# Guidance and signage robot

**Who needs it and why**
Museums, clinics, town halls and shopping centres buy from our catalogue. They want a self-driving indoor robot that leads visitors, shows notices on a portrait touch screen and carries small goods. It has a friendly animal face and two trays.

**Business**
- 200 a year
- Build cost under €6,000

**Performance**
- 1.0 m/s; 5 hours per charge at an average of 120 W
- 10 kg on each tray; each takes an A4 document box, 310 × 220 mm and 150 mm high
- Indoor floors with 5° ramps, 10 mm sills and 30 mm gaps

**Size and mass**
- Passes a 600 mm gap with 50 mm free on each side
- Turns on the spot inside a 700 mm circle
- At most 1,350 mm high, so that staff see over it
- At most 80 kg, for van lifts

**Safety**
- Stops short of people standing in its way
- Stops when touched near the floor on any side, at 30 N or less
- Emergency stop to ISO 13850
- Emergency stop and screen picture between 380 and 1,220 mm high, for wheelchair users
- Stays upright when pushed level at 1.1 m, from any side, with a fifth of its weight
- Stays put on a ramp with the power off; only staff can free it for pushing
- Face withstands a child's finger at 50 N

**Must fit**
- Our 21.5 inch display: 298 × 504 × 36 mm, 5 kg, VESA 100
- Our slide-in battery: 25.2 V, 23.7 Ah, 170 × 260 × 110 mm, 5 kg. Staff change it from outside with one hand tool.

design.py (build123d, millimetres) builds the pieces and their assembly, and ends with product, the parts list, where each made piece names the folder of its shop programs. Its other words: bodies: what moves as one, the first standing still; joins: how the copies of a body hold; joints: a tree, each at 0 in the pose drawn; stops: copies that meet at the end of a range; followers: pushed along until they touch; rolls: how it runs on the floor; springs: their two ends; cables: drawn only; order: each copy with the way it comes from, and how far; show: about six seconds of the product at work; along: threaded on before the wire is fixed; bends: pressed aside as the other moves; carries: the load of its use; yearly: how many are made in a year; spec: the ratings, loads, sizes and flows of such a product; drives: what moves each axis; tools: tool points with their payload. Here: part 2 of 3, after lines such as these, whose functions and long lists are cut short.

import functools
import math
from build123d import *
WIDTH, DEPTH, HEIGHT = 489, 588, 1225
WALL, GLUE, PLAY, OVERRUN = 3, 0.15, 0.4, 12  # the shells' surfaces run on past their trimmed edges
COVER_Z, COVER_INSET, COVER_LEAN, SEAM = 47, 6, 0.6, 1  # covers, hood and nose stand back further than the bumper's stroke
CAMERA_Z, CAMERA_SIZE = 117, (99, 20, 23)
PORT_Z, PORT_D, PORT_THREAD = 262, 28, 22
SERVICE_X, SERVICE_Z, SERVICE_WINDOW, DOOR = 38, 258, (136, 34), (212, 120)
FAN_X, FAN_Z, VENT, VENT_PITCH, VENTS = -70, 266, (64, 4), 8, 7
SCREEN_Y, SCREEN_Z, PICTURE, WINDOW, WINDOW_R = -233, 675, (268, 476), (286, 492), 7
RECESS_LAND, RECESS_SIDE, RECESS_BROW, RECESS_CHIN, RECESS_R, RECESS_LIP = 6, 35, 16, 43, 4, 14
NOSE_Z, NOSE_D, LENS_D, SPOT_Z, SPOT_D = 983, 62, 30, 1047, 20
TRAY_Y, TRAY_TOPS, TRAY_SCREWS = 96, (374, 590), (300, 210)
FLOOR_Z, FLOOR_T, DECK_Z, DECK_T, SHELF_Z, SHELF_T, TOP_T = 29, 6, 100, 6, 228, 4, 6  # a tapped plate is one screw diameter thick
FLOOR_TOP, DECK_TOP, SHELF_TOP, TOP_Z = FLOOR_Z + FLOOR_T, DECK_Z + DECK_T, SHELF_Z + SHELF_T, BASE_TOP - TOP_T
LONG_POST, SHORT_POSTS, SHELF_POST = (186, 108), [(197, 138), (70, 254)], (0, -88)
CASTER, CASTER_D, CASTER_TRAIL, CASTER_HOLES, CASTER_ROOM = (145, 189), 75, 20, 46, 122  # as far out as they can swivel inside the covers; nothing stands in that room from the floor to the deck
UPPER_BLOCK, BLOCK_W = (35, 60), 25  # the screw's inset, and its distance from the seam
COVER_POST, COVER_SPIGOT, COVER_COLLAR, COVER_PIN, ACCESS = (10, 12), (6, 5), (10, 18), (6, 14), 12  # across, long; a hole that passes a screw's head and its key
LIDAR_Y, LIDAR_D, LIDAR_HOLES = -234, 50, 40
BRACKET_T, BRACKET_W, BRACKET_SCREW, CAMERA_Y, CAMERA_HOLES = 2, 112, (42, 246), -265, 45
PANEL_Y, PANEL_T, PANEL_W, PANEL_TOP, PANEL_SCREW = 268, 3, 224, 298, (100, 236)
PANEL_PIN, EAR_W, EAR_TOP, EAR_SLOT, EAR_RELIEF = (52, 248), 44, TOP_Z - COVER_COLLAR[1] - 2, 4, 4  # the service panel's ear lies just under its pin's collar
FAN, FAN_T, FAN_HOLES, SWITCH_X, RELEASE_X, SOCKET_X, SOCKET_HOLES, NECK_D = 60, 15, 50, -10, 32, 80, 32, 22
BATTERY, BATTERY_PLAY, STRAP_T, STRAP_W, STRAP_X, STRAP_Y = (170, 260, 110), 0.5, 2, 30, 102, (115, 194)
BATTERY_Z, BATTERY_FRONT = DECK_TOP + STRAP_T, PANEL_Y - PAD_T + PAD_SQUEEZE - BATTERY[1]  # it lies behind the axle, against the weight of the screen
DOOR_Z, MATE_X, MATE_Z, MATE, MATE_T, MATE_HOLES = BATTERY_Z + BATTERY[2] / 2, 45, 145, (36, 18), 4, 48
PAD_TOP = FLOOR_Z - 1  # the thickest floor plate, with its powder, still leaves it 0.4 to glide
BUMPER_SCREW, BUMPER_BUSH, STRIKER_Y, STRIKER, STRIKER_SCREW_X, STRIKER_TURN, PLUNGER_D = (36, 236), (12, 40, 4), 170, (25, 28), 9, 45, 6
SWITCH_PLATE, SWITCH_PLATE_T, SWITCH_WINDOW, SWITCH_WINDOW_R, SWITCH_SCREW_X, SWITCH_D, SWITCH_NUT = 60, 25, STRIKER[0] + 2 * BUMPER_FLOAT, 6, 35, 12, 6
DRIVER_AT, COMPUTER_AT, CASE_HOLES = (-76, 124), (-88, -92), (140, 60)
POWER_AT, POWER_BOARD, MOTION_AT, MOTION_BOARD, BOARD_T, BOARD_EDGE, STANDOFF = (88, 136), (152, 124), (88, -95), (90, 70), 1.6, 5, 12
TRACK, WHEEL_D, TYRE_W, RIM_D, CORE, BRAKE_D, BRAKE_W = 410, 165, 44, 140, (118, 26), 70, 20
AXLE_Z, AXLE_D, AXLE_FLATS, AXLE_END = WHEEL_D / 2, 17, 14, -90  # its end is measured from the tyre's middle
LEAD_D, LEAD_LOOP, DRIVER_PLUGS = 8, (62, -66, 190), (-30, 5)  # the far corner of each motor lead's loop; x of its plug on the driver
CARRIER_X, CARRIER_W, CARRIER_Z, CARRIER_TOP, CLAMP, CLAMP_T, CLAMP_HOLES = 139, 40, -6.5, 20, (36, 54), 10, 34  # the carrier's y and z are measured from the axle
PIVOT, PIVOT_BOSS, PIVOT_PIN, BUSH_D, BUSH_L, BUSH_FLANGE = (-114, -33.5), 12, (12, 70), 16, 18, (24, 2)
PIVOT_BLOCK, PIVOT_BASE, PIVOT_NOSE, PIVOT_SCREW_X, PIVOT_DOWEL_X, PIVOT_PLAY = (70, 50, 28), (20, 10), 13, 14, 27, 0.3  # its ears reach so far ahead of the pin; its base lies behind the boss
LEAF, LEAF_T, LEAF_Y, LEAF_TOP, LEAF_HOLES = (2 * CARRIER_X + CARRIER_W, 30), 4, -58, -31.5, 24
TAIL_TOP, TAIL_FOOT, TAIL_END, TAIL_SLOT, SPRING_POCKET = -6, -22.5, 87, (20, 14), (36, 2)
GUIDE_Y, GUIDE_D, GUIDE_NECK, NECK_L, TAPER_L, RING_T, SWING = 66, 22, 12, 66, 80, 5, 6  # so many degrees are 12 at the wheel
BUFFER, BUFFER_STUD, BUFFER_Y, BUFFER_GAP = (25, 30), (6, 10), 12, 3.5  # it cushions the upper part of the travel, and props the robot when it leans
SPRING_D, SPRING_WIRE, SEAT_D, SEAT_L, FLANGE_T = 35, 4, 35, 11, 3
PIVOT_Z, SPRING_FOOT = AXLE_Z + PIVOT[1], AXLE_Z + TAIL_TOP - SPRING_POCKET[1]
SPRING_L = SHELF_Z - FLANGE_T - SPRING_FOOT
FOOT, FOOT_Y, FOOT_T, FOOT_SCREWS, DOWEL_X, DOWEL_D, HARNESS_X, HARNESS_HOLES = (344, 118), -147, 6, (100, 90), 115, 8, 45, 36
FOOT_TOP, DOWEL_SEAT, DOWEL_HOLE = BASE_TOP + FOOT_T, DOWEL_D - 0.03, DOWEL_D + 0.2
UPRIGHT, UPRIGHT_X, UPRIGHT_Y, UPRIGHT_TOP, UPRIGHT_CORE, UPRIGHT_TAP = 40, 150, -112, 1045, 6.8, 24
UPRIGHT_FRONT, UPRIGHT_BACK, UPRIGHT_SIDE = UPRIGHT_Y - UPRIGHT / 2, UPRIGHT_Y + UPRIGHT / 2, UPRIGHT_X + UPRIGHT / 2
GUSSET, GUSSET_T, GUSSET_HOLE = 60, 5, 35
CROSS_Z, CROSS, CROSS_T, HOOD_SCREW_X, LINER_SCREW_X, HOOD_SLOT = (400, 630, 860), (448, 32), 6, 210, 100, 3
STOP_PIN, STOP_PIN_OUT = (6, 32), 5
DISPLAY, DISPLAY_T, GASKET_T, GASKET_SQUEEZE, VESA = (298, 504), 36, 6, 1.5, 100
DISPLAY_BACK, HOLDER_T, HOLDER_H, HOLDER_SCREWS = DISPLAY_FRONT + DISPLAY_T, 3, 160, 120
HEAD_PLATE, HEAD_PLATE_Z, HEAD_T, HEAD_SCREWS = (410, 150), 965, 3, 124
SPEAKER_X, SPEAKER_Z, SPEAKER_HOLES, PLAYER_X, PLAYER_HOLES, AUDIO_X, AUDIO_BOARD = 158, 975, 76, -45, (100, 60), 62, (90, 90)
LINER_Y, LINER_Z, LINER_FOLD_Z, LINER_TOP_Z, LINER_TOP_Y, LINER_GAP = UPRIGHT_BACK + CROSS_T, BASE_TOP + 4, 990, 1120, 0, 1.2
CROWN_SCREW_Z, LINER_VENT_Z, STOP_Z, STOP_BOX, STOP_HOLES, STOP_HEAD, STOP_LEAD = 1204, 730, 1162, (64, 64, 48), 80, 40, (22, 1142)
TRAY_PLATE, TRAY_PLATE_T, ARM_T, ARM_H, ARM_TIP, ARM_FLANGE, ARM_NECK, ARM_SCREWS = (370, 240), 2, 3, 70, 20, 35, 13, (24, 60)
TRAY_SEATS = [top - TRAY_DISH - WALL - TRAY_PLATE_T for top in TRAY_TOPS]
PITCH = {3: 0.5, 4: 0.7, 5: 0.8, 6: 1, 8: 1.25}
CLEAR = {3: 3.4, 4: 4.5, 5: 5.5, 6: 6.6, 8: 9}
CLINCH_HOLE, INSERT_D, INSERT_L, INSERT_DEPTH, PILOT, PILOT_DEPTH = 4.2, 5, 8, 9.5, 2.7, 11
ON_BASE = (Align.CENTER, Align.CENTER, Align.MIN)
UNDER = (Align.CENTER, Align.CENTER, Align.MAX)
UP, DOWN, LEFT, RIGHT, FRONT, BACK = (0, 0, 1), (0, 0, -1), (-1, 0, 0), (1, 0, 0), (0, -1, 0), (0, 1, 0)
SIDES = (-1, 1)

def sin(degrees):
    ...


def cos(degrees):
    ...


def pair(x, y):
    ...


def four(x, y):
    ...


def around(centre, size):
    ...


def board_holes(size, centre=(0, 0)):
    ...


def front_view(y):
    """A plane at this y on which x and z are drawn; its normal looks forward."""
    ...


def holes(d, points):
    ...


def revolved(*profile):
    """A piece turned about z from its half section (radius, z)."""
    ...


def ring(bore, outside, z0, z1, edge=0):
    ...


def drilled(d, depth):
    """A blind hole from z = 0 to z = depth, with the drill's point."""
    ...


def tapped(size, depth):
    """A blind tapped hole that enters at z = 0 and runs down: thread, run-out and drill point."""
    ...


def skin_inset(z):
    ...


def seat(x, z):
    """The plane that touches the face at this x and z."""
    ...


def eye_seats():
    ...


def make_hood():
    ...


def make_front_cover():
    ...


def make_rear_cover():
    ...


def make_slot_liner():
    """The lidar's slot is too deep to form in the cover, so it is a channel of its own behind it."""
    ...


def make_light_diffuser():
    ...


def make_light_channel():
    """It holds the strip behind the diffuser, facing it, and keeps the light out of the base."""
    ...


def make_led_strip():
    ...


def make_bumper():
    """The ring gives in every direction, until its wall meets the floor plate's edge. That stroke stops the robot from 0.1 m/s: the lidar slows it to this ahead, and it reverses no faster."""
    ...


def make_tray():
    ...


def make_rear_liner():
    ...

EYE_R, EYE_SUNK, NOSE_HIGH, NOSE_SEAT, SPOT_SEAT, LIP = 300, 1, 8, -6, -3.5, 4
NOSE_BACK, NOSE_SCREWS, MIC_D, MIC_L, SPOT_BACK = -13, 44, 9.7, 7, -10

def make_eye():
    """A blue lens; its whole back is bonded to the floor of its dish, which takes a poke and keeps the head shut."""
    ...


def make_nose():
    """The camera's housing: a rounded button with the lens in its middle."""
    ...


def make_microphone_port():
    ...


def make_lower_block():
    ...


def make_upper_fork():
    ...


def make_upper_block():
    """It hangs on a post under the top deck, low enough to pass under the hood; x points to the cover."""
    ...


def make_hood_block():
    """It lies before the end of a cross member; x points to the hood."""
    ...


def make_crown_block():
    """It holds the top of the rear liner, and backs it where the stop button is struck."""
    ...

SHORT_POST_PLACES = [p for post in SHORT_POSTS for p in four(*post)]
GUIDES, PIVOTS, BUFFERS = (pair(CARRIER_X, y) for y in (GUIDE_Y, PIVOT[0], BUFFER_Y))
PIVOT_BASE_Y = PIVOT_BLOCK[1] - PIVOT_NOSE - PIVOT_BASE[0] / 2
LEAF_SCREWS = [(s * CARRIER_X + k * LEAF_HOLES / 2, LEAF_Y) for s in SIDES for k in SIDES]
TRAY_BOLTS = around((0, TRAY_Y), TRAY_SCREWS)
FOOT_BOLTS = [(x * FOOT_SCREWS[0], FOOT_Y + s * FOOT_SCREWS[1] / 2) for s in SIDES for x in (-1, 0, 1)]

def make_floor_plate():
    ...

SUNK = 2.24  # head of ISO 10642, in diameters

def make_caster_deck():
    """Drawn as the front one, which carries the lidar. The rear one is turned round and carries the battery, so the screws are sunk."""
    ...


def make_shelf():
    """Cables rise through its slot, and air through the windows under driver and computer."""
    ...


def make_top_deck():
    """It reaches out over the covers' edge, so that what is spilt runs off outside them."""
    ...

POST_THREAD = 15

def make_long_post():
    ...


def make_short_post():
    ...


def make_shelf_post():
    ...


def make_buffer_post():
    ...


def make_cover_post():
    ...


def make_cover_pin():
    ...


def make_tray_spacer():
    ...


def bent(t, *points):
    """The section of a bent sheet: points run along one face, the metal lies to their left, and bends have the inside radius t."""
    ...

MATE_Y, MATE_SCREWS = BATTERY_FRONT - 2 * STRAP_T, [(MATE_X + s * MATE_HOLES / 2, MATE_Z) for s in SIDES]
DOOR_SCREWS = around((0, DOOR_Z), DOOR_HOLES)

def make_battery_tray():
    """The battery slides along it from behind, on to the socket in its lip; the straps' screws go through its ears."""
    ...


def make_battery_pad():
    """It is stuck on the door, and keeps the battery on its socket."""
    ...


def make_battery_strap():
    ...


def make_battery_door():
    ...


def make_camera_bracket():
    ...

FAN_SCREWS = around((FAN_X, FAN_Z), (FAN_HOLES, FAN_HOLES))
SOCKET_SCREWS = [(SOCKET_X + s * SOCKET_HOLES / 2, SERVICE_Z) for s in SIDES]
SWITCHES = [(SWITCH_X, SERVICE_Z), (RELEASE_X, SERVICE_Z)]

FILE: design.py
def make_service_panel():
    """It stands astride the battery's way out; the rear cover's upper block passes through its notch. A pin under the top deck holds its ear against the push and pull of the charging plug."""
    (x, y), root = PANEL_PIN, EAR_TOP - 3 * PANEL_T
    section = Plane.YZ * bent(PANEL_T, (PANEL_SCREW[1] - 10, DECK_TOP), (PANEL_Y, DECK_TOP), (PANEL_Y, PANEL_TOP))
    ear = Plane.YZ.offset(x) * bent(PANEL_T, (PANEL_Y, root), (PANEL_Y, EAR_TOP), (y - 10, EAR_TOP))
    with BuildPart() as panel:
        extrude(section, amount=PANEL_W / 2, both=True)
        with BuildSketch(front_view(PANEL_Y)):
            with Locations((0, BATTERY_Z)):
                RectangleRounded(BATTERY[0] + 4, 2 * BATTERY[2] + 4, 4)
            with Locations((0, PANEL_TOP)):
                RectangleRounded(BLOCK_W + 7, 46, 4)
            with Locations((x, PANEL_TOP)):
                Rectangle(EAR_W + EAR_RELIEF, 2 * (PANEL_TOP - root))
                with GridLocations(EAR_W + EAR_RELIEF, 0, 2, 1):
                    SlotCenterToCenter(2 * (PANEL_TOP - root), EAR_RELIEF, rotation=90)
        extrude(amount=60, mode=Mode.SUBTRACT)
        extrude(ear, amount=EAR_W / 2, both=True)
        with BuildSketch(Plane.XY.offset(EAR_TOP)), Locations(PANEL_PIN):
            SlotCenterToCenter(EAR_SLOT, CLEAR[COVER_PIN[0]])
        extrude(amount=-PANEL_T, mode=Mode.SUBTRACT)
        with Locations((0, 0, DECK_TOP)), Locations(*pair(*PANEL_SCREW)):
            Hole(CLEAR[5] / 2, PANEL_T)
        with Locations(front_view(PANEL_Y)):
            for d, points in ((FAN - 4, [(FAN_X, FAN_Z)]), (CLEAR[4], FAN_SCREWS), (NECK_D + 0.3, [*SWITCHES, (SOCKET_X, SERVICE_Z)]), (3, SOCKET_SCREWS), (4, DOOR_SCREWS)):
                with Locations(*points):
                    Hole(d / 2, PANEL_T)
    return panel.part


# ================================================================ the bumper's mechanism
BUMPER_NECK, PLUNGER_Z, SWITCH_WALL = FLOOR_TOP - PAD_TOP, FLOOR_TOP + SWITCH_PLATE_T / 2, (SWITCH_PLATE - SWITCH_WINDOW) / 2
STRIKER_PILOTS, SWITCH_PLATE_HOLES = ([(s * x * cos(STRIKER_TURN), -s * x * sin(STRIKER_TURN)) for s in SIDES] for x in (STRIKER_SCREW_X, SWITCH_SCREW_X))


def make_bumper_bush():
    """The bumper hangs on it, and its flange glides on the floor plate."""
    (neck, flange, t), bore = BUMPER_BUSH, PILOT / 2
    return revolved((bore, 0), (neck / 2 - 0.5, 0), (neck / 2, 0.5), (neck / 2, BUMPER_NECK), (flange / 2, BUMPER_NECK), (flange / 2, BUMPER_NECK + t), (bore, BUMPER_NECK + t))


def make_striker():
    """A square post that stands corner first. A sprung plunger bears square on each face, at the end of its own stroke, so that the bumper has one place of rest."""
    (side, high), pilot = STRIKER, drilled(PILOT, PILOT_DEPTH)
    with BuildPart() as striker:
        Box(side, side, high, align=ON_BASE)
        with Locations(*STRIKER_PILOTS):
            add(pilot, mode=Mode.SUBTRACT)
    return striker.part


def make_switch_plate():
    """A frame round a striker. The two plungers toward the robot's middle are switches, so only a touch at this end, or at a side, opens them; the other two are return springs."""
    with BuildPart() as frame:
        with BuildSketch():
            Rectangle(SWITCH_PLATE, SWITCH_PLATE)
            RectangleRounded(SWITCH_WINDOW, SWITCH_WINDOW, SWITCH_WINDOW_R, mode=Mode.SUBTRACT)
            holes(CLEAR[4], SWITCH_PLATE_HOLES)
        extrude(amount=SWITCH_PLATE_T)
        with Locations((0, 0, SWITCH_PLATE_T / 2)), Locations(Plane.XZ, Plane.YZ):
            Hole(SWITCH_D / 2, SWITCH_PLATE)
    return frame.part


# ================================================================ suspension: each drive wheel trails on a sprung arm
CLAMP_THREAD, PIVOT_GAP, PIN_SEAT, PIVOT_DOWEL_HOLE = 17, CARRIER_W + 2 * BUSH_FLANGE[1] + PIVOT_PLAY, PIVOT_PIN[0] + 0.03, (DOWEL_D + 0.1, 8)
SET_SCREW_X, SLOT_Y, LEAF_THREAD, PIVOT_GAP_R = (PIVOT_BLOCK[0] + PIVOT_GAP) / 4, GUIDE_Y + 1, 14, 4


def carrier_side():
    """The pivot's boss, a seat for the leaf, a hump over the axle, and a tail that is cranked down under the spring."""
    (y, z), r = PIVOT, PIVOT_BOSS
    with BuildSketch() as side:
        Polygon((y - r, z - r), (y + r, z - r), (y + r, LEAF_TOP), (-37, LEAF_TOP), (-34, CARRIER_Z), (34, CARRIER_Z), (42, TAIL_FOOT), (TAIL_END, TAIL_FOOT), (TAIL_END, TAIL_TOP), (43, TAIL_TOP), (32, CARRIER_TOP), (-32, CARRIER_TOP),
                (y, z + r), (y - r, z + r), align=None)
        for low, high, radius in ((y - r, TAIL_END - 10, 6.5), (TAIL_END, TAIL_END, 2)):
            fillet(side.vertices().filter_by_position(Axis.X, low, high), radius)
    return side.sketch


def make_carrier():
    """The pivot lies as low as the floor plate allows, so that braking takes little load off the tyre. The groove is shallower than the axle, so that the clamp plate squeezes its flats."""
    side, socket, leaf_socket = Plane.YZ * carrier_side(), *(Rot(180, 0, 0) * tapped(6, depth) for depth in (CLAMP_THREAD, LEAF_THREAD))
    with BuildPart() as carrier:
        extrude(side, amount=CARRIER_W / 2, both=True)
        for s in SIDES:
            with Locations(Plane((s * CARRIER_W / 2, *PIVOT), z_dir=(s, 0, 0))):
                CounterSinkHole(BUSH_D / 2, BUSH_D / 2 + 0.5, counter_sink_angle=90)
        with Locations((0, 0, AXLE_FLATS / 2)):
            Box(2 * CARRIER_W, AXLE_D + 0.2, AXLE_D, align=UNDER, mode=Mode.SUBTRACT)
        with Locations(*[(0, s * CLAMP_HOLES / 2, CARRIER_Z) for s in SIDES]):
            add(socket, mode=Mode.SUBTRACT)
        with Locations(*[(s * LEAF_HOLES / 2, LEAF_Y, LEAF_TOP) for s in SIDES]):
            add(leaf_socket, mode=Mode.SUBTRACT)
        with Locations((0, GUIDE_Y, TAIL_TOP)):
            Cylinder(SPRING_POCKET[0] / 2, SPRING_POCKET[1], align=UNDER, mode=Mode.SUBTRACT)
        with BuildSketch(Plane.XY.offset(TAIL_FOOT)), Locations((0, SLOT_Y)):
            SlotOverall(*TAIL_SLOT, rotation=90)
        extrude(amount=TAIL_TOP - TAIL_FOOT, mode=Mode.SUBTRACT)
    return carrier.part


def make_clamp_plate():
    with BuildPart() as plate:
        with BuildSketch():
            RectangleRounded(*CLAMP, 3)
            holes(CLEAR[6], [(0, s * CLAMP_HOLES / 2) for s in SIDES])
        extrude(amount=CLAMP_T)
    return plate.part


def make_roll_leaf():
    """An anti-roll spring across both carriers. They rise together freely, but it resists one rising alone with 23 N/mm at the wheel, so that the tyres' whole track props the body sideways."""
    with BuildPart() as leaf:
        with BuildSketch():
            with Locations((0, LEAF_Y)):
                RectangleRounded(*LEAF, 3)
            holes(CLEAR[6], LEAF_SCREWS)
        extrude(amount=LEAF_T)
    return leaf.part


def pivot_gap():
    """Where the carrier's boss goes down to the floor plate, seen from above."""
    with BuildSketch() as gap, Locations((0, PIVOT_BASE_Y - PIVOT_BASE[0] / 2)):
        RectangleRounded(PIVOT_GAP, PIVOT_BLOCK[1], PIVOT_GAP_R, align=(Align.CENTER, Align.MAX))
    return gap.sketch


def make_pivot_block():
    """A fork for the carrier's pin, which lies over the origin; two dowels set the wheel's toe."""
    (length, width, high), pin, seat, gap = PIVOT_BLOCK, PIVOT_Z - FLOOR_TOP, drilled(*PIVOT_DOWEL_HOLE), pivot_gap()
    with BuildPart() as block:
        with Locations((0, width / 2 - PIVOT_NOSE, 0)):
            Box(*PIVOT_BLOCK, align=ON_BASE)
            with Locations((0, 0, PIVOT_BASE[1])):
                Box(PIVOT_GAP, width, high, align=ON_BASE, mode=Mode.SUBTRACT)
        extrude(gap, amount=high, mode=Mode.SUBTRACT)
        with Locations(Plane((length / 2, 0, pin), z_dir=RIGHT)):
            CounterSinkHole(PIN_SEAT / 2, PIN_SEAT / 2 + 0.5, counter_sink_angle=90)
        with Locations((SET_SCREW_X, 0, pin)):
            Cylinder(2.5, high, align=ON_BASE, mode=Mode.SUBTRACT)
        with Locations(*pair(PIVOT_SCREW_X, PIVOT_BASE_Y)):
            Hole(3)
        with Locations(*pair(PIVOT_DOWEL_X, PIVOT_BASE_Y)):
            add(seat, mode=Mode.SUBTRACT)
    return block.part


BUSH_BORE, BUSH_SEAT = PIVOT_PIN[0] + 0.2, BUSH_D + 0.09  # pressed in, the bush's bore closes to 12.1
BUSH_OUTSIDE = [(BUSH_SEAT / 2 - 0.5, -BUSH_L), (BUSH_SEAT / 2, 1.5 - BUSH_L), (BUSH_SEAT / 2, 0), (BUSH_FLANGE[0] / 2, 0), (BUSH_FLANGE[0] / 2, BUSH_FLANGE[1])]
SEAT_BORE, SEAT_SPIGOT = GUIDE_D + 0.5, SPRING_D - 2 * SPRING_WIRE - 0.5
SEAT_OUTSIDE = [(SEAT_SPIGOT / 2 - 0.5, -SEAT_L), (SEAT_SPIGOT / 2, 0.5 - SEAT_L), (SEAT_SPIGOT / 2, -FLANGE_T), (SEAT_D / 2, -FLANGE_T), (SEAT_D / 2, 0)]
GUIDE_L = SHELF_Z - FLOOR_TOP
GUIDE_OUTSIDE = [(GUIDE_NECK / 2 - 0.5, 0), (GUIDE_NECK / 2, 0.5), (GUIDE_NECK / 2, NECK_L), (GUIDE_D / 2, NECK_L + TAPER_L)]


def make_guide_bush():
    return revolved((BUSH_BORE / 2, BUSH_FLANGE[1]), (BUSH_BORE / 2, -BUSH_L), *BUSH_OUTSIDE)


def make_guide_post():
    """It guides the spring and carries the shelf. Its neck passes freely through the carrier's tail, which drops on to the stop ring at its foot. The long taper leaves the spring room to bow as the carrier swings."""
    blank, socket = revolved((0, 0), *GUIDE_OUTSIDE, (GUIDE_D / 2, GUIDE_L - 0.5), (GUIDE_D / 2 - 0.5, GUIDE_L), (0, GUIDE_L)), tapped(6, POST_THREAD)
    with BuildPart() as rod:
        add(blank)
        add([Pos(0, 0, GUIDE_L) * socket, Rot(180, 0, 0) * socket], mode=Mode.SUBTRACT)
    return rod.part


def make_spring_seat():
    return revolved((SEAT_BORE / 2, 0), (SEAT_BORE / 2, -SEAT_L), *SEAT_OUTSIDE)


def make_stop_ring():
    return ring(GUIDE_NECK - 0.4, GUIDE_D, 0, RING_T)


def make_wheel_spring():
    return ring(SPRING_D - 2 * SPRING_WIRE, SPRING_D, 0, SPRING_L)


# ================================================================ the upper frame
GUSSET_SCREWS = pair(UPRIGHT_X, UPRIGHT_FRONT - GUSSET_HOLE)
# Whatever is screwed to the uprights' slots stands with its lower edge on a pin.
STOP_PIN_SEAT = STOP_PIN[0] - 0.03
BACK_PINS, FRONT_PINS, SIDE_PINS = ([z - STOP_PIN[0] / 2 for z in edges] for edges in ([z - CROSS[1] / 2 for z in CROSS_Z], [HEAD_PLATE_Z - HEAD_PLATE[1] / 2], [SCREEN_Z - HOLDER_H / 2, TRAY_SEATS[1] - ARM_H]))


def make_foot_plate():
    with BuildPart() as plate:
        with BuildSketch():
            with Locations((0, FOOT_Y)):
                RectangleRounded(*FOOT, 4)
            with Locations((HARNESS_X, FOOT_Y)):
                RectangleRounded(56, 40, 6, mode=Mode.SUBTRACT)
            holes(CLEAR[6], FOOT_BOLTS)
            holes(DOWEL_HOLE, pair(DOWEL_X, FOOT_Y))
            holes(CLEAR[8], pair(UPRIGHT_X, UPRIGHT_Y))
            holes(6, GUSSET_SCREWS)
        extrude(amount=FOOT_T)
    return plate.part


def upright_section():
    """A 40 x 40 profile with four 8 mm slots: its outline and its voids."""
    r = UPRIGHT / 2
    half = [(r - 1.5, r), (4.1, r), (4.1, r - 4.5), (10, r - 4.5), (10, r - 7), (4.7, r - 12.3)]
    side = half + [(-x, y) for x, y in half[::-1]]
    turns = lambda points, a: [(x * round(cos(a)) - y * round(sin(a)), x * round(sin(a)) + y * round(cos(a))) for x, y in points]
    void = [(12.5, 12.5), (17.5, 12.5), (17.5, 17.5), (12.5, 17.5)]
    return [p for a in range(0, 360, 90) for p in turns(side, a)], [turns(void, a) for a in range(0, 360, 90)]


def make_upright():
    outline, voids = upright_section()
    with BuildPart() as upright:
        with BuildSketch():
            Polygon(*outline, align=None)
            for void in voids:
                Polygon(*void, align=None, mode=Mode.SUBTRACT)
            Circle(UPRIGHT_CORE / 2, mode=Mode.SUBTRACT)
        extrude(amount=UPRIGHT_TOP - FOOT_TOP)
        Cylinder(4, UPRIGHT_TAP, align=ON_BASE, mode=Mode.SUBTRACT)
        for plane, heights in ((Plane.XZ, BACK_PINS + FRONT_PINS), (Plane.YZ, SIDE_PINS)):
            with Locations(plane), Locations(*[(0, z - FOOT_TOP) for z in heights]):
                Hole(STOP_PIN_SEAT / 2, UPRIGHT)
    return upright.part


def make_cross_member():
    """Its screws are sunk, because the liner lies on it."""
    with BuildPart() as bar:
        with BuildSketch():
            RectangleRounded(*CROSS, 3)
            holes(4, pair(LINER_SCREW_X, 0))
            with Locations(*pair(HOOD_SCREW_X, 0)):
                SlotCenterToCenter(HOOD_SLOT, CLEAR[4], rotation=90, mode=Mode.SUBTRACT)
        extrude(amount=CROSS_T)
        with Locations((0, 0, CROSS_T)), Locations(*pair(UPRIGHT_X, 0)):
            CounterSinkHole(CLEAR[6] / 2, 6 * SUNK / 2, counter_sink_angle=90)
    return bar.part


def make_display_carrier():
    """It needs no setting: the gasket takes up what the formed hood strays."""
    x, end = UPRIGHT_SIDE + HOLDER_T, UPRIGHT_BACK - 6
    section = Pos(0, 0, SCREEN_Z) * bent(HOLDER_T, (-x, end), (-x, DISPLAY_BACK), (x, DISPLAY_BACK), (x, end))
    with BuildPart() as carrier:
        extrude(section, amount=HOLDER_H / 2, both=True)
        with BuildSketch(front_view(DISPLAY_BACK)), Locations((0, SCREEN_Z)):
            with GridLocations(VESA, VESA, 2, 2):  # VESA 100
                Circle(CLEAR[4] / 2)
            with GridLocations(216, 0, 2, 1):
                RectangleRounded(70, 110, 12)
        extrude(amount=-HOLDER_T, mode=Mode.SUBTRACT)
        with BuildSketch(Plane.YZ), Locations((UPRIGHT_Y, SCREEN_Z)), GridLocations(0, HOLDER_SCREWS, 1, 2):
            Circle(CLEAR[6] / 2)
        extrude(amount=x, both=True, mode=Mode.SUBTRACT)
    return carrier.part


def make_display_gasket():
    with BuildPart() as gasket:
        with BuildSketch():
            RectangleRounded(*DISPLAY, WINDOW_R + RECESS_LAND)
            RectangleRounded(*WINDOW, WINDOW_R, mode=Mode.SUBTRACT)
        extrude(amount=GASKET_T)
    return gasket.part


HEAD_BOLTS = around((0, HEAD_PLATE_Z), (2 * UPRIGHT_X, HEAD_SCREWS))
SPEAKER_SCREWS = [(s * SPEAKER_X + k * SPEAKER_HOLES / 2, SPEAKER_Z) for s in SIDES for k in SIDES]
PLAYER_SCREWS, AUDIO_SCREWS = around((PLAYER_X, HEAD_PLATE_Z), PLAYER_HOLES), board_holes(AUDIO_BOARD, (AUDIO_X, HEAD_PLATE_Z))


def make_head_plate():
    with BuildPart() as plate:
        with BuildSketch():
            with Locations((0, HEAD_PLATE_Z)):
                RectangleRounded(*HEAD_PLATE, 20)
            holes(CLEAR[6], HEAD_BOLTS)
            holes(3, SPEAKER_SCREWS + PLAYER_SCREWS)
            holes(CLINCH_HOLE, AUDIO_SCREWS)
        extrude(amount=HEAD_T)
    return plate.part


def make_right_arm():
    """A plate on the upright's side, with its top edge bent inward under the tray; z = 0 is its top."""
    x, root, start, tip = UPRIGHT_SIDE + ARM_T, UPRIGHT_FRONT + 4, TRAY_Y - TRAY_PLATE[1] / 2, TRAY_Y + TRAY_PLATE[1] / 2
    section = front_view(root) * bent(ARM_T, (x, -ARM_H), (x, 0), (x - ARM_FLANGE, 0))
    with BuildPart() as arm:
        extrude(section, amount=tip - root, dir=BACK)
        with BuildSketch(Plane.YZ):
            Polygon((root, 0), (root, -ARM_NECK), (start, -ARM_NECK), (start, 0), align=None)
            Polygon((LINER_Y + 20, -ARM_H), (tip, -ARM_H), (tip, -ARM_TIP), align=None)
            with Locations(*[(UPRIGHT_Y, -z) for z in ARM_SCREWS]):
                Circle(CLEAR[6] / 2)
        extrude(amount=x, mode=Mode.SUBTRACT)
        fillet(arm.edges().filter_by(Axis.X).sort_by_distance((x, tip, -ARM_TIP))[0], 8)
        with Locations(*TRAY_BOLTS[1::2]):
            Hole(CLEAR[5] / 2, ARM_T)
    return arm.part


def make_left_arm():
    return mirror(make_right_arm(), Plane.YZ)


def make_tray_plate():
    with BuildPart() as plate:
        with BuildSketch():
            RectangleRounded(*TRAY_PLATE, 14)
            with GridLocations(*TRAY_SCREWS, 2, 2):
                Circle(CLEAR[5] / 2, mode=Mode.SUBTRACT)
        extrude(amount=TRAY_PLATE_T)
    return plate.part


# ================================================================ circuit boards, bare
def bare_board(size, pegs=()):
    with BuildPart() as board:
        with BuildSketch():
            Rectangle(*size)
            holes(3.2, board_holes(size))
            if pegs:
                holes(3, pegs)
        extrude(amount=BOARD_T)
    return board.part


# Where the keyed plugs stand on each board.
POWER_PLUGS = {"battery": (-54, -50), "drive": (-32, -50), "switch": (-62, -8), "charger": (-36, 42), "computer": (8, 2), "harness": (32, 1), "fan": (68, 2), "lidar": (68, -14), "motion": (48, -56),
               "logic": (60, 28), "release": (-20, 54), "left brake": (-6, 54), "right brake": (8, 54)}
MOTION_PLUGS = {"supply": (18, 28), "driver": (-22, 28), "computer": (-38, 0), "sensor": (-22, -28), "light": (0, -28), "front bumper": (22, -28), "rear bumper": (38, -12)}
AUDIO_PLUGS = {"supply": (20, -38), "display": (-20, -38), "computer": (-38, -5), "left": (-15, 38), "right": (15, 38)}


def make_power_board():
    x, y = POWER_PLUGS["switch"]
    return bare_board(POWER_BOARD, [(x + s * 8, y + 3) for s in SIDES])  # for the pegs of the main switch's header


def make_motion_board():
    return bare_board(MOTION_BOARD)


def make_audio_board():
    return bare_board(AUDIO_BOARD)


# ================================================================ bought parts, to their catalogue sizes
@functools.cache
def screw(head, size, length):
    r, tip = size / 2, 0.1 * size
    top, key = {"cap": (size, 0.8 * size), "button": (0.55 * size, 0.63 * size), "sunk": (0, 0.63 * size), "tapping": (2.9, 2.4)}[head]
    wide = {"cap": {3: 2.75, 4: 3.5, 6: 5, 8: 6.5}, "button": {3: 2.85, 4: 3.8, 5: 4.75, 6: 5.25}}.get(head, {}).get(size, 3.3)
    crown = {"cap": [(r, 0), (wide, 0), (wide, top - tip), (wide - tip, top)], "sunk": [(r, r - SUNK * r), (SUNK * r, 0)]}.get(head, [(r, 0), (wide, 0), (wide, 0.15 * top), (0.85 * wide, 0.55 * top), (0.5 * wide, top)])
    point = [(0.35, -length), (r, 2.8 - length)] if head == "tapping" else [(r - tip, -length), (r, tip - length)]
    blank = revolved((0, top), (0, -length), *point, *crown)
    with BuildPart() as part:
        add(blank)
        with BuildSketch(Plane.XY.offset(top)):
            RegularPolygon(key / 2, 6, major_radius=False)
        extrude(amount=-0.35 * size, mode=Mode.SUBTRACT)
    return part.part


def lock_nut(size, flats, hexagon, high):
    with BuildPart() as nut:
        with BuildSketch():
            RegularPolygon(flats / 2, 6, major_radius=False)
        extrude(amount=hexagon)
        Cylinder(0.45 * flats, high, align=ON_BASE)
        Hole(size / 2)
    return nut.part


def thin_nut(size, flats, high):
    with BuildPart() as nut:
        with BuildSketch():
            RegularPolygon(flats / 2, 6, major_radius=False)
            Circle(size / 2, mode=Mode.SUBTRACT)
        extrude(amount=high)
    return nut.part


def pin(d, length):
    r, edge = d / 2, d / 10
    return revolved((0, 0), (r - edge, 0), (r, edge), (r, length - edge), (r - edge, length), (0, length))


def make_set_screw():
    blank = revolved((0, 0), (2.5, 0), (2.5, -5.4), (1.9, -6), (0, -6))
    with BuildPart() as part:
        add(blank)
        with BuildSketch():
            RegularPolygon(1.25, 6, major_radius=False)
        extrude(amount=-2.3, mode=Mode.SUBTRACT)
    return part.part


def unit(boxes=(), rounds=(), bores=(), edge=0):
    """A bought unit from its blocks (size, middle of the underside), its cylinders and its holes (across, from, to); edge rounds the first block's upright edges."""
    rod = lambda d, a, b: Solid.make_cylinder(d / 2, (Vector(b) - Vector(a)).length, Plane(a, z_dir=Vector(b) - Vector(a)))
    with BuildPart() as part:
        for k, (size, place) in enumerate(boxes):
            with Locations(place):
                Box(*size, align=ON_BASE)
            if edge and not k:
                fillet(part.edges().filter_by(Axis.Z), edge)
        for size in rounds:
            add(rod(*size))
        for size in bores:
            add(rod(*size), mode=Mode.SUBTRACT)
    return part.part


def upward(d, points, z0, z1):
    return [(d, (x, y, z0), (x, y, z1)) for x, y in points]


ORIGIN, CENTRE = (0, 0, 0), [(0, 0)]


def make_stator():
    """What stands still of a hub motor: its wound core, its axle with two flats, and the brake's housing; z runs outward from the tyre's middle, +y is up."""
    inner, r, z = -TYRE_W / 2 - 2, CORE[0] / 2, CORE[1] / 2
    blank = revolved((0, z), (r, z), (r, -z), (AXLE_D / 2, -z), (AXLE_D / 2, inner), (BRAKE_D / 2, inner), (BRAKE_D / 2, inner - BRAKE_W + 2), (BRAKE_D / 2 - 2, inner - BRAKE_W), (AXLE_D / 2, inner - BRAKE_W), (AXLE_D / 2, AXLE_END + 1), (AXLE_D / 2 - 1, AXLE_END), (0, AXLE_END))
    with BuildPart() as stator:
        add(blank)
        with Locations(*[(0, s * (AXLE_FLATS / 2 + 2), CARRIER_X - TRACK / 2) for s in SIDES]):
            Box(20, 4, CARRIER_W + 0.2, mode=Mode.SUBTRACT)
    return stator.part


def make_hub():
    r, z, bore, room, end = RIM_D / 2, TYRE_W / 2, AXLE_D / 2 + 0.05, CORE[0] / 2 + 0.5, CORE[1] / 2 + 0.1
    blank = revolved((0, end), (room, end), (room, -end), (bore, -end), (bore, -z - 1.9), (20, -z - 1.9), (24, -z), (r, -z), (r, z), (r - 8, z), (r - 12, z - 3), (28, z - 3), (22, z + 3), (0, z + 3))
    with BuildPart() as hub:
        add(blank)
        with Locations((0, 0, z), (0, 0, -z)), PolarLocations(r - 4, 6):
            Hole(2.5, 2)
    return hub.part


def make_tyre():
    with BuildPart() as tyre:
        Cylinder(WHEEL_D / 2, TYRE_W)
        fillet(tyre.edges().filter_by(GeomType.CIRCLE), 7)
        Hole(RIM_D / 2)
    return tyre.part


def make_battery():
    """It has its plug in the front face and a grip in the rear one."""
    with BuildPart() as pack:
        Box(*BATTERY, align=(Align.CENTER, Align.MIN, Align.MIN))
        fillet(pack.edges(), 6)
        with Locations((MATE_X, 0, MATE_Z - BATTERY_Z)):
            Box(MATE[0] - 5, 22, MATE[1] - 5, mode=Mode.SUBTRACT)
        with Locations((0, BATTERY[1], BATTERY[2] - 35)):
            Box(90, 40, 25, mode=Mode.SUBTRACT)
    return pack.part


def make_battery_socket():
    """z = 0 is its flange's face; its nose points down."""
    shoulder = BATTERY_FRONT - MATE_Y
    return unit([((58, 24, MATE_T), ORIGIN), ((*MATE, 19 + shoulder), (0, 0, -shoulder)), ((MATE[0] - 6, MATE[1] - 6, 10), (0, 0, -shoulder - 10))], (), upward(CLEAR[3], pair(MATE_HOLES / 2, 0), 0, MATE_T), 3)


PLUNGER_L, PLUNGER_STROKE, SWITCH_NECK, SWITCH_HEAD = 16, 7, 9, (16, 10)
PLUNGER_BALL = (STRIKER[0] + PLUNGER_D - SWITCH_PLATE) / 2  # like the sleeves, it is measured from the switch plate's outer face
PLUNGER_SLEEVE = [(SWITCH_D / 2, -SWITCH_WALL), (PLUNGER_D / 2 + 0.05, -SWITCH_WALL), (PLUNGER_D / 2 + 0.05, PLUNGER_BALL + PLUNGER_L + PLUNGER_STROKE), (0, PLUNGER_BALL + PLUNGER_L + PLUNGER_STROKE)]


def make_bumper_switch():
    r, top = SWITCH_HEAD[0] / 2, SWITCH_NECK + SWITCH_HEAD[1]
    return revolved((0, top), (r, top), (r, SWITCH_NECK), (SWITCH_D / 2, SWITCH_NECK), *PLUNGER_SLEEVE)


def make_return_plunger():
    top = SWITCH_NECK + 4
    sleeve = revolved((0, top), (SWITCH_D / 2, top), *PLUNGER_SLEEVE)
    with BuildPart() as plunger:
        add(sleeve)
        with BuildSketch(Plane.XY.offset(top)):
            RegularPolygon(3, 6, major_radius=False)
        extrude(amount=-3, mode=Mode.SUBTRACT)
    return plunger.part


def make_switch_plunger():
    with BuildPart() as plunger:
        Cylinder(PLUNGER_D / 2, PLUNGER_L, align=ON_BASE)
        Sphere(PLUNGER_D / 2)
    return plunger.part

def make_lead_clip():
    """It hangs under the shelf and grips the lead, which runs along x through its origin."""
    high = SHELF_Z - LEAD_LOOP[2]
    return unit([((16, 16, 2), (0, 0, high - 2))], [(5, ORIGIN, (0, 0, high - 2)), (LEAD_D + 4, (-4, 0, 0), (4, 0, 0))], [(LEAD_D, (-4, 0, 0), (4, 0, 0))], 2)


CASTER_AXLE, CASTER_PLATE_T = (0, CASTER_TRAIL, CASTER_D / 2), 3


def make_caster_plate():
    z = DECK_Z - CASTER_PLATE_T
    return unit([((60, 60, CASTER_PLATE_T), (0, 0, z))], upward(42, CENTRE, z - 7, z), upward(CLEAR[6], four(CASTER_HOLES / 2, CASTER_HOLES / 2), z, DECK_Z), 6)


def make_caster_fork():
    top, (_, y, z) = DECK_Z - CASTER_PLATE_T - 7, CASTER_AXLE
    with BuildPart() as fork:
        with BuildSketch(Plane.YZ.offset(-16)):
            with Locations((y, z)):
                Circle(10)
            Polygon((-14, top - 6), (y - 8, z - 6), (y + 10, z), (14, top - 6), align=None)
        extrude(amount=32)
        Box(27, 200, 2 * top, mode=Mode.SUBTRACT)
        with Locations((0, 0, top)):
            Cylinder(22, 7, align=UNDER)
        with Locations(CASTER_AXLE):
            Cylinder(4, 34, rotation=(0, 90, 0))
    return fork.part


def make_caster_wheel():
    with BuildPart() as wheel:
        Cylinder(CASTER_D / 2, 25)
        fillet(wheel.edges().filter_by(GeomType.CIRCLE), 6)
        Cylinder(9, 26.8)
        Hole(4.05)
    return wheel.part


def make_computer():
    fins = [((2, 110, 10), (x, 0, 38)) for x in range(-60, 61, 10)]
    ports = [((16, 3, 14), (x, -56, 12)) for x in (-45, -20, 5, 30)] + [((16, 3, 12), (x, 56, 12)) for x in (10, 40)]
    return unit([((126, 110, 38), ORIGIN), ((152, 80, 3), ORIGIN), *fins, *ports], [(9, (-48, 55, 24), (-48, 100, 24))], upward(CLEAR[4], around((0, 0), CASE_HOLES), 0, 3), 3)


def make_motor_driver():
    plugs = [((26, 10, 14), (x, -53, 10)) for x in DRIVER_PLUGS] + [((14, 10, 12), (45, -53, 10)), *[((18, 10, 14), (x, 53, 10)) for x in (10, 40)]]
    return unit([((126, 97, 31), ORIGIN), ((152, 80, 3), ORIGIN), *plugs], (), upward(CLEAR[4], around((0, 0), CASE_HOLES), 0, 3), 3)


def make_lidar():
    """It scans 145 above the floor; the slot leaves it about 200 degrees."""
    head = 24
    return unit([((LIDAR_D, LIDAR_D, head), ORIGIN), ((16, 6, 12), (0, LIDAR_D / 2 + 2, 8))], upward(LIDAR_D, CENTRE, head, head + 10) + upward(LIDAR_D - 4, CENTRE, head + 10, head + 30), upward(3, pair(LIDAR_HOLES / 2, 0), 0, 8), 4)


def make_depth_camera():
    """Two stereo lenses, a projector and a colour lens look along z."""
    width, depth, high = CAMERA_SIZE
    return unit([((width, high, depth), ORIGIN), ((8, 10, 6), (-width / 2 - 3, 0, 4))], (), upward(3, pair(CAMERA_HOLES / 2, 0), 0, 6) + upward(12, [(x, 0) for x in (-36, -8, 19, 36)], depth - 1, depth), 7)


def make_fan():
    frame = unit([((FAN, FAN, FAN_T), ORIGIN)], (), upward(FAN - 3, CENTRE, 0, FAN_T) + upward(4.3, four(FAN_HOLES / 2, FAN_HOLES / 2), 0, FAN_T), 4)
    with BuildPart() as fan:
        add(frame)
        Cylinder(12.5, FAN_T - 1, align=ON_BASE)
        for z in (0, FAN_T - 1.5):
            with BuildSketch(Plane.XY.offset(z)):
                for r in (24, 18, 12):
                    Circle(r)
                    Circle(r - 1.5, mode=Mode.SUBTRACT)
                with PolarLocations(20, 4, 45):
                    Rectangle(20, 2)
            extrude(amount=1.5)
        with Locations((0, 0, 8)), PolarLocations(19, 7):
            Box(16, 13, 1, rotation=(40, 0, 0))
    return fan.part


def make_display_chassis():
    """Its front is the black border round the panel; z looks forward from its back."""
    case = unit([((*DISPLAY, 14), (0, 0, DISPLAY_T - 14)), ((270, 420, DISPLAY_T - 14), ORIGIN), ((40, 10, 12), (0, 214, 4))], (), upward(4, four(VESA / 2, VESA / 2), 0, 9), WINDOW_R + RECESS_LAND)
    with BuildPart() as chassis:
        add(case)
        with Locations((0, 0, DISPLAY_T)):
            Box(*PICTURE, 3, align=UNDER, mode=Mode.SUBTRACT)
    return chassis.part


def make_slot_nut():
    """For an 8 mm slot; z = 0 is the profile's face, y runs along the slot."""
    half = [(3.9, -2), (3.9, -4.5), (6.5, -4.5), (6.5, -9), (5.2, -10.5)]
    with BuildPart() as nut:
        with BuildSketch(Plane.XZ):
            Polygon(*[(-x, z) for x, z in half], *half[::-1], align=None)
        extrude(amount=10, both=True)
        Hole(3)
    return nut.part


def make_corner_bracket():
    """Its corner is the origin; it reaches forward and up."""
    with BuildPart() as bracket:
        with BuildSketch(Plane.YZ):
            Polygon((0, 0), (0, GUSSET), (-GUSSET_T, GUSSET), (-GUSSET, GUSSET_T), (-GUSSET, 0), align=None)
        extrude(amount=19, both=True)
        with Locations((0, -GUSSET_T, GUSSET_T)):
            Box(30, GUSSET, GUSSET, align=(Align.CENTER, Align.MAX, Align.MIN), mode=Mode.SUBTRACT)
        with Locations((0, -GUSSET_HOLE, 0), front_view(0).location * Pos(0, GUSSET_HOLE)):
            Hole(CLEAR[6] / 2, GUSSET_T)
    return bracket.part


def panel_body(collar, high, behind):
    """A round fitting with an M22 neck; z = 0 is the panel's face."""
    return revolved((0, high), (collar / 2 - 1, high), (collar / 2, high - 1), (collar / 2, 0), (NECK_D / 2, 0), (NECK_D / 2, -14), (10, -14), (10, -behind), (0, -behind))


def make_range_sensor():
    """Its transducer lies sunk in the bezel."""
    high = 2
    body = panel_body(PORT_D, high, 24)
    with BuildPart() as sensor:
        add(body)
        with Locations((0, 0, high)):
            Cylinder(7, 0.6, align=UNDER, mode=Mode.SUBTRACT)
    return sensor.part


def make_release_switch():
    """The key is with the staff."""
    high = 6
    body = panel_body(28, high, 36)
    with BuildPart() as switch:
        add(body)
        with BuildSketch(Plane.XY.offset(high)):
            Circle(7)
            Circle(6.5, mode=Mode.SUBTRACT)
            Rectangle(2, 8)
        extrude(amount=-5, mode=Mode.SUBTRACT)
    return switch.part


STOP_STROKE, NOSE_FLANGE = 4, 2
thread = lambda d, a, b, male=False, pitch=None: {"male": male, "d": d, "pitch": pitch or PITCH[d], "from": list(a), "to": list(b)}
tapped_at = lambda d, points, z0, z1: [thread(d, a, b) for _, a, b in upward(d, points, z0, z1)]
NECK = [thread(NECK_D, ORIGIN, (0, 0, -14), True, 1)]
HUB_MOTOR = "hub servo motor 165 x 44, 24 V 150 W, 5 N m at 5 A rated, 15 N m at 15 A peak, with encoder, thermistor, spring-applied brake of 5 N m and solid tyre"
PLUNGER_SWITCH = f"plunger switch M12 x 1 with ball tip, NC, 30 V 1 A, spring 3 N, opens after 0.5 mm, stroke {PLUNGER_STROKE} mm"
RETURN_PLUNGER = f"spring plunger M12 x 1 with ball tip, 8 to 14 N, stroke {PLUNGER_STROKE} mm"
STOP_BOXED = "emergency stop switch in a box, latching, 2 NC, 30 V 3 A"

# name: shape, catalogue name, finish, grams, threads
BOUGHT = {
    "Stator": (make_stator, HUB_MOTOR, "blackened steel", 1800),
    "Hub": (make_hub, HUB_MOTOR, "aluminium", 1100),
    "Tyre": (make_tyre, HUB_MOTOR, "dark grey rubber", 300),
    "Lead clip": (make_lead_clip, "self-adhesive stand-off cable clip 8, nylon", "white plastic", 2),
    "Caster plate": (make_caster_plate, "swivel plate castor 75 x 25, polyurethane, ball bearings, 60 kg", "zinc steel", 170),
    "Caster fork": (make_caster_fork, "swivel plate castor 75 x 25, polyurethane, ball bearings, 60 kg", "zinc steel", 160),
    "Caster wheel": (make_caster_wheel, "swivel plate castor 75 x 25, polyurethane, ball bearings, 60 kg", "grey rubber", 130),
    "Battery": (make_battery, "slide-in lithium-ion battery pack 25.2 V 23.7 Ah, 40 A, with protection board and thermistor", "#2563b8 plastic", 5000),
    "Battery socket": (make_battery_socket, "blind-mate battery socket with floating contacts, 2 poles, 50 V 45 A", "black plastic", 30),
    "Computer": (make_computer, "fanless navigation computer 9 to 36 V 40 W, with radio and inertial sensor", "dark grey paint", 1100),
    "Motor driver": (make_motor_driver, "two-axis brushless servo driver 24 V, 15 A an axis, RS-485, with logic supply, forward and reverse limit inputs, and dynamic braking when its power is cut", "black paint", 450),
    "Lidar": (make_lidar, "2D lidar 20 m, 270 deg, 12 V 4 W", "black plastic", 130, tapped_at(3, pair(LIDAR_HOLES / 2, 0), 0, 8)),
    "Depth camera": (make_depth_camera, "stereo depth camera, USB 5 V 3 W", "black plastic", 70, tapped_at(3, pair(CAMERA_HOLES / 2, 0), 0, 6)),
    "Range sensor": (make_range_sensor, "ultrasonic range sensor M22, 5 V, RS-485", "black plastic", 20, NECK),
    "Ring nut": (lambda: ring(NECK_D, 29, 0, 5), "panel ring nut M22 x 1", "black plastic", 2, [thread(NECK_D, ORIGIN, (0, 0, 5), pitch=1)]),
    "LED strip": (make_led_strip, "flexible addressable LED strip 5 V 4 W, pitch 10, self-adhesive", "white plastic", 15),
    "Bumper switch": (make_bumper_switch, PLUNGER_SWITCH, "nickel", 25, [thread(SWITCH_D, (0, 0, SWITCH_NECK), (0, 0, -SWITCH_WALL), True, 1)]),
    "Switch plunger": (make_switch_plunger, PLUNGER_SWITCH, "steel", 4),
    "Return plunger": (make_return_plunger, RETURN_PLUNGER, "blackened steel", 13, [thread(SWITCH_D, (0, 0, SWITCH_NECK + 4), (0, 0, -SWITCH_WALL), True, 1)]),
    "Return pin": (make_switch_plunger, RETURN_PLUNGER, "steel", 4),
    "Buffer": (lambda: unit((), upward(BUFFER[0], CENTRE, -BUFFER[1], 0) + upward(BUFFER_STUD[0], CENTRE, 0, BUFFER_STUD[1])), "rubber buffer {} x {} with stud M{} x {}, 50 N/mm".format(*BUFFER, *BUFFER_STUD), "black rubber", 28, [thread(BUFFER_STUD[0], ORIGIN, (0, 0, BUFFER_STUD[1]), True)]),
    "Fan": (make_fan, "fan 60 x 15, 12 V 1.5 W, with a finger guard on each face", "black plastic", 35),
    "Main switch": (lambda: panel_body(28, 6, 36), "latching main switch M22, 32 V DC 30 A", "black plastic", 30, NECK),
    "Release switch": (make_release_switch, "key switch M22 for the brakes' release, 2 changeover contacts, key trapped while turned, 30 V 3 A", "nickel", 45, NECK),
    "Charge socket": (lambda: unit([((40, 30, 2), ORIGIN)], upward(NECK_D, CENTRE, -22, 6), upward(CLEAR[3], pair(SOCKET_HOLES / 2, 0), 0, 2) + upward(16, CENTRE, -8, 6), 5), "keyed charging socket, 3 poles, 50 V 16 A", "nickel", 25),
    "Harness socket": (lambda: unit([((46, 30, 2), ORIGIN)], upward(24, CENTRE, -20, 0) + upward(20, CENTRE, 0, 16), upward(CLEAR[3], pair(HARNESS_HOLES / 2, 0), 0, 2), 5), "keyed circular connector with latch, 14 poles, 5 A", "black plastic", 25),
    "Harness plug": (lambda: revolved((0, 16), (10, 16), (10, 4), (13, 4), (13, 28), (8, 40), (0, 40)), "keyed circular connector with latch, 14 poles, 5 A", "black plastic", 30),
    "Display chassis": (make_display_chassis, "open-frame touch display 21.5 inch, 12 V 18 W, VESA 100", "black paint", 3300, tapped_at(4, four(VESA / 2, VESA / 2), 0, 9)),
    "Display panel": (lambda: unit([((*PICTURE, 3), (0, 0, DISPLAY_T - 3))]), "open-frame touch display 21.5 inch, 12 V 18 W, VESA 100", "#f2c4d0 plastic", 1700),
    "Display computer": (lambda: unit([((86, 80, 28), ORIGIN), ((112, 76, 2), ORIGIN), *[((14, 3, 10), (x, s * 41, 10)) for x in (-24, 0, 24) for s in SIDES]], (), upward(CLEAR[3], around((0, 0), PLAYER_HOLES), 0, 2), 3), "signage computer 12 V 8 W with USB hub", "dark grey paint", 300),
    "Speaker": (lambda: unit([((58, 58, 40), ORIGIN), ((88, 16, 2), ORIGIN)], (), upward(CLEAR[3], pair(SPEAKER_HOLES / 2, 0), 0, 2) + upward(48, CENTRE, 37, 40), 6), "boxed loudspeaker 4 ohm 3 W", "black plastic", 110),
    "Face camera": (lambda: unit((), upward(LENS_D, CENTRE, -12, NOSE_HIGH - NOSE_BACK - 3) + upward(54, CENTRE, -NOSE_FLANGE, 0), upward(4, pair(NOSE_SCREWS / 2, 0), -NOSE_FLANGE, 0) + upward(16, CENTRE, NOSE_HIGH - NOSE_BACK - 4.5, 40)), "wide-angle camera, USB 5 V 1 W", "blackened steel", 35),
    "Microphone": (lambda: unit((), upward(MIC_D, CENTRE, SPOT_BACK, SPOT_BACK + MIC_L)), "electret microphone capsule 9.7 x 7", "aluminium", 1),
    "Stop switch": (lambda: unit([(STOP_BOX, ORIGIN), ((STOP_HOLES + 16, 20, 3), ORIGIN)], upward(30, CENTRE, STOP_BOX[2], STOP_BOX[2] + 8), upward(CLEAR[4], pair(STOP_HOLES / 2, 0), 0, 3), 8), STOP_BOXED, "yellow plastic", 120),
    "Stop button": (lambda: revolved((0, 26), (14, 25), (STOP_HEAD / 2, 21), (STOP_HEAD / 2, 8 + STOP_STROKE + 2), (17, 8 + STOP_STROKE + 2), (17, 0.5 + STOP_STROKE), (15.1, 0.5 + STOP_STROKE), (15.1, 8 + STOP_STROKE), (0, 8 + STOP_STROKE)), STOP_BOXED, "red plastic", 10),
    "Slot nut": (make_slot_nut, "slot nut M6 with spring ball, for slot 8", "zinc steel", 10, [thread(6, (0, 0, -2), (0, 0, -10.5))]),
    "Corner bracket": (make_corner_bracket, "cast corner bracket 60 x 60 for profile 40", "aluminium", 85),
}
# name: shape, standard
STANDARD = {
    "Insert": (lambda: ring(4, INSERT_D, -INSERT_L, 0), f"INSERT M4x{INSERT_L}"),
    "Standoff": (lambda: ring(3, CLINCH_HOLE, 0, STANDOFF), f"STANDOFF M3x{STANDOFF}"),
    "Fan nut": (lambda: lock_nut(4, 7, 3.2, 5), "ISO10511 M4"),
    "Tray nut": (lambda: lock_nut(5, 8, 4.7, 6.2), "ISO7040 M5"),
    "Switch nut": (lambda: thin_nut(SWITCH_D, 18, SWITCH_NUT), f"ISO4035 M{SWITCH_D}x1"),
    "Dowel": (lambda: pin(DOWEL_D, 12), f"ISO2338 {DOWEL_D}x12"),
    "Pivot pin": (lambda: pin(*PIVOT_PIN), "ISO2338 {}x{}".format(*PIVOT_PIN)),
    "Stop pin": (lambda: pin(*STOP_PIN), "ISO2338 {}x{}".format(*STOP_PIN)),
    "Set screw": (make_set_screw, "ISO4026 M5x6"),
}
# Screws that go into metal without a lock nut have a locking patch.
SCREWS = {"Post screw": ("button", 6, 16), "Deck screw": ("sunk", 6, 16), "Caster screw": ("cap", 6, 10), "Clamp screw": ("cap", 6, 25), "Cover screw": ("button", 4, 25), "Strap screw": ("button", 5, 8),
          "Tapping screw": ("tapping", 3.5, 13), "Nose screw": ("tapping", 3.5, 9.5), "Switch screw": ("cap", 4, 30), "Bracket screw": ("button", 4, 8), "Stop screw": ("button", 4, 16),
          "Lidar screw": ("button", 3, 10), "Small screw": ("button", 3, 6), "Foot screw": ("button", 6, 12), "Upright screw": ("cap", 8, 25), "Gusset screw": ("button", 6, 16), "Slot screw": ("button", 6, 12),
          "Cross screw": ("sunk", 6, 16), "Hood screw": ("button", 4, 16), "Liner screw": ("button", 4, 10), "Spacer screw": ("button", 5, 50), "Tray screw": ("button", 5, 16), "Long screw": ("button", 4, 25),
          "Leaf screw": ("button", 6, 16)}
NORMS = {"cap": "ISO4762 M", "button": "ISO7380 M", "sunk": "ISO10642 M", "tapping": "TAPPING "}

WHITE, STEEL, SHEET, ALU = "#eeebf0 plastic", "mild steel S235", "steel DC01", "aluminium 6061-T6"
# name: shape, material, finish
MADE = {
    "Hood": (make_hood, "ABS", WHITE),
    "Front cover": (make_front_cover, "ABS", WHITE),
    "Rear cover": (make_rear_cover, "ABS", WHITE),
    "Bumper": (make_bumper, "ABS", WHITE),
    "Rear liner": (make_rear_liner, "ABS", "#3a3c40 plastic"),
    "Tray": (make_tray, "ABS", "black plastic"),
    "Slot liner": (make_slot_liner, "ABS", WHITE),
    "Light diffuser": (make_light_diffuser, "acrylic", "#a8f5d4 plastic"),
    "Light channel": (make_light_channel, "PA12", "white plastic"),
    "Eye": (make_eye, "acrylic", "#6f9be0 plastic"),
    "Nose": (make_nose, "ABS", "black plastic"),
    "Microphone port": (make_microphone_port, "ABS", "black plastic"),
    "Lower block": (make_lower_block, "ABS", "white plastic"),
    "Upper fork": (make_upper_fork, "ABS", "white plastic"),
    "Upper block": (make_upper_block, "ABS", "white plastic"),
    "Hood block": (make_hood_block, "ABS", "white plastic"),
    "Crown block": (make_crown_block, "PA12", "white plastic"),
    "Floor plate": (make_floor_plate, STEEL, "black paint"),
    "Caster deck": (make_caster_deck, STEEL, "zinc steel"),
    "Shelf": (make_shelf, STEEL, "zinc steel"),
    "Top deck": (make_top_deck, STEEL, "#4a4f50 paint"),
    "Long post": (make_long_post, ALU, "aluminium"),
    "Short post": (make_short_post, ALU, "aluminium"),
    "Shelf post": (make_shelf_post, ALU, "aluminium"),
    "Buffer post": (make_buffer_post, ALU, "aluminium"),
    "Guide post": (make_guide_post, "steel C45", "zinc steel"),
    "Cover post": (make_cover_post, "brass C360", "brass"),
    "Cover pin": (make_cover_pin, "brass C360", "brass"),
    "Tray spacer": (make_tray_spacer, ALU, "black anodised aluminium"),
    "Battery tray": (make_battery_tray, SHEET, "zinc steel"),
    "Battery pad": (make_battery_pad, "foam", "black foam"),
    "Battery strap": (make_battery_strap, SHEET, "zinc steel"),
    "Battery door": (make_battery_door, SHEET, "#eeebf0 paint"),
    "Camera bracket": (make_camera_bracket, SHEET, "black paint"),
    "Service panel": (make_service_panel, STEEL, "black paint"),
    "Bumper bush": (make_bumper_bush, "acetal (POM)", "white plastic"),
    "Striker": (make_striker, "acetal (POM)", "white plastic"),
    "Switch plate": (make_switch_plate, ALU, "aluminium"),
    "Pivot block": (make_pivot_block, ALU, "aluminium"),
    "Carrier": (make_carrier, ALU, "aluminium"),
    "Clamp plate": (make_clamp_plate, STEEL, "zinc steel"),
    "Roll leaf": (make_roll_leaf, "spring steel", "blackened steel"),
    "Guide bush": (make_guide_bush, "acetal (POM)", "white plastic"),
    "Spring seat": (make_spring_seat, ALU, "aluminium"),
    "Stop ring": (make_stop_ring, "rubber NR", "black rubber"),
    "Wheel spring": (make_wheel_spring, "spring steel", "steel"),
    "Foot plate": (make_foot_plate, STEEL, "zinc steel"),
    "Upright": (make_upright, "aluminium 6063-T6", "aluminium"),
    "Cross member": (make_cross_member, ALU, "aluminium"),
    "Display carrier": (make_display_carrier, SHEET, "zinc steel"),
    "Display gasket": (make_display_gasket, "foam", "black foam"),
    "Head plate": (make_head_plate, SHEET, "zinc steel"),
    "Left arm": (make_left_arm, STEEL, "black paint"),
    "Right arm": (make_right_arm, STEEL, "black paint"),
    "Tray plate": (make_tray_plate, SHEET, "black paint"),
    "Power board": (make_power_board, "FR4", "green plastic"),
    "Motion board": (make_motion_board, "FR4", "green plastic"),
    "Audio board": (make_audio_board, "FR4", "green plastic"),
}


@functools.cache
def piece(name):
    return screw(*SCREWS[name]) if name in SCREWS else {**MADE, **BOUGHT, **STANDARD}[name][0]()


def at(point, way=UP, x=None):
    return Plane(point, x_dir=x or (RIGHT if abs(way[0]) < 0.9 else BACK), z_dir=way).location


def level(points, z, way=UP):
    return [at((x, y, z), way) for x, y in points]


def upright(points, y, way=FRONT):
    return [at((x, y, z), way) for x, z in points]


def put(name, *places):
    return [place * piece(name) for group in places for place in (group if isinstance(group, list) else [group])]


# Left and right are as seen from the front.
WHEELS = [at((s * TRACK / 2, 0, AXLE_Z), (s, 0, 0), (0, s, 0)) for s in SIDES]
LEAD_RUNS = [(Vector(s * LEAD_LOOP[0], *LEAD_LOOP[1:]), Vector(DRIVER_AT[0] + x, -10, LEAD_LOOP[2])) for s, x in zip(SIDES, DRIVER_PLUGS)]
FORKS, SET_SCREWS = level(PIVOTS, FLOOR_TOP), level([(x + SET_SCREW_X, y) for x, y in PIVOTS], PIVOT_Z + PIVOT_PIN[0] / 2 + 6)
ON_END = Rot(0, 0, STRIKER_TURN)
CASTERS, HALF_TURN, HOME, FLIP = four(*CASTER), Rot(0, 0, 180), Location(), Rot(180, 0, 0)
SHELF_STANDOFFS = board_holes(POWER_BOARD, POWER_AT) + board_holes(MOTION_BOARD, MOTION_AT)
BOARD_Z, HEAD_Y, AUDIO_Y = SHELF_Z + STANDOFF, UPRIGHT_FRONT - HEAD_T, UPRIGHT_FRONT - STANDOFF
CROSS_BOLTS = [(s * UPRIGHT_X, z) for z in CROSS_Z for s in SIDES]
GUSSET_BOLTS = pair(UPRIGHT_X, FOOT_TOP + GUSSET_HOLE)
HOLDER_BOLTS_Z, ARM_BOLTS_Z = [SCREEN_Z + s * HOLDER_SCREWS / 2 for s in SIDES], [TRAY_SEATS[1] - z for z in ARM_SCREWS]
PORT = at((0, skin_inset(PORT_Z) - DEPTH / 2, PORT_Z), (0, -cos(COVER_LEAN), sin(COVER_LEAN)))
STOP = at((0, LINER_TOP_Y + WALL, STOP_Z), BACK)  # its head stands out beyond the visor, above any load


def sideways(heights, out):
    """Places on the uprights' outer faces."""
    return [at((s * (UPRIGHT_SIDE + out), UPRIGHT_Y, z), (s, 0, 0)) for s in SIDES for z in heights]


def plungers(out):
    """Places on the switch plates' faces that look toward the robot's middle (out = -1) or toward its ends (1); the front two come first."""
    ways = [(end, Vector(s * cos(STRIKER_TURN), out * end * sin(STRIKER_TURN), 0)) for end in SIDES for s in SIDES]
    return [at(Vector(0, end * STRIKER_Y, PLUNGER_Z) + way * SWITCH_PLATE / 2, tuple(way), Vector(UP).cross(way)) for end, way in ways]


SENSING, RETURNING = plungers(-1), plungers(1)

if __name__ == "__main__":
    eyes, nose, spot = [eye.location for eye in eye_seats()], seat(0, NOSE_Z).location, seat(0, SPOT_Z).location
    screen, pin_end = at((0, DISPLAY_BACK, SCREEN_Z), FRONT), STOP_PIN_OUT - STOP_PIN[1]
    assembly = Compound(children=[
        *put("Floor plate", Pos(0, 0, FLOOR_Z)),  # Floor plate
        *put("Long post", level(four(*LONG_POST), FLOOR_TOP)),  # Long post
        *put("Short post", level(SHORT_POST_PLACES, FLOOR_TOP)),  # Short post
        *put("Shelf post", Pos(*SHELF_POST, FLOOR_TOP)),  # Shelf post
        *put("Guide post", level(GUIDES, FLOOR_TOP)),  # Guide post
        *put("Caster deck", Pos(0, 0, DECK_Z), Pos(0, 0, DECK_Z) * HALF_TURN),  # Caster deck
        *put("Shelf", Pos(0, 0, SHELF_Z)),  # Shelf
        *put("Top deck", Pos(0, 0, TOP_Z)),  # Top deck
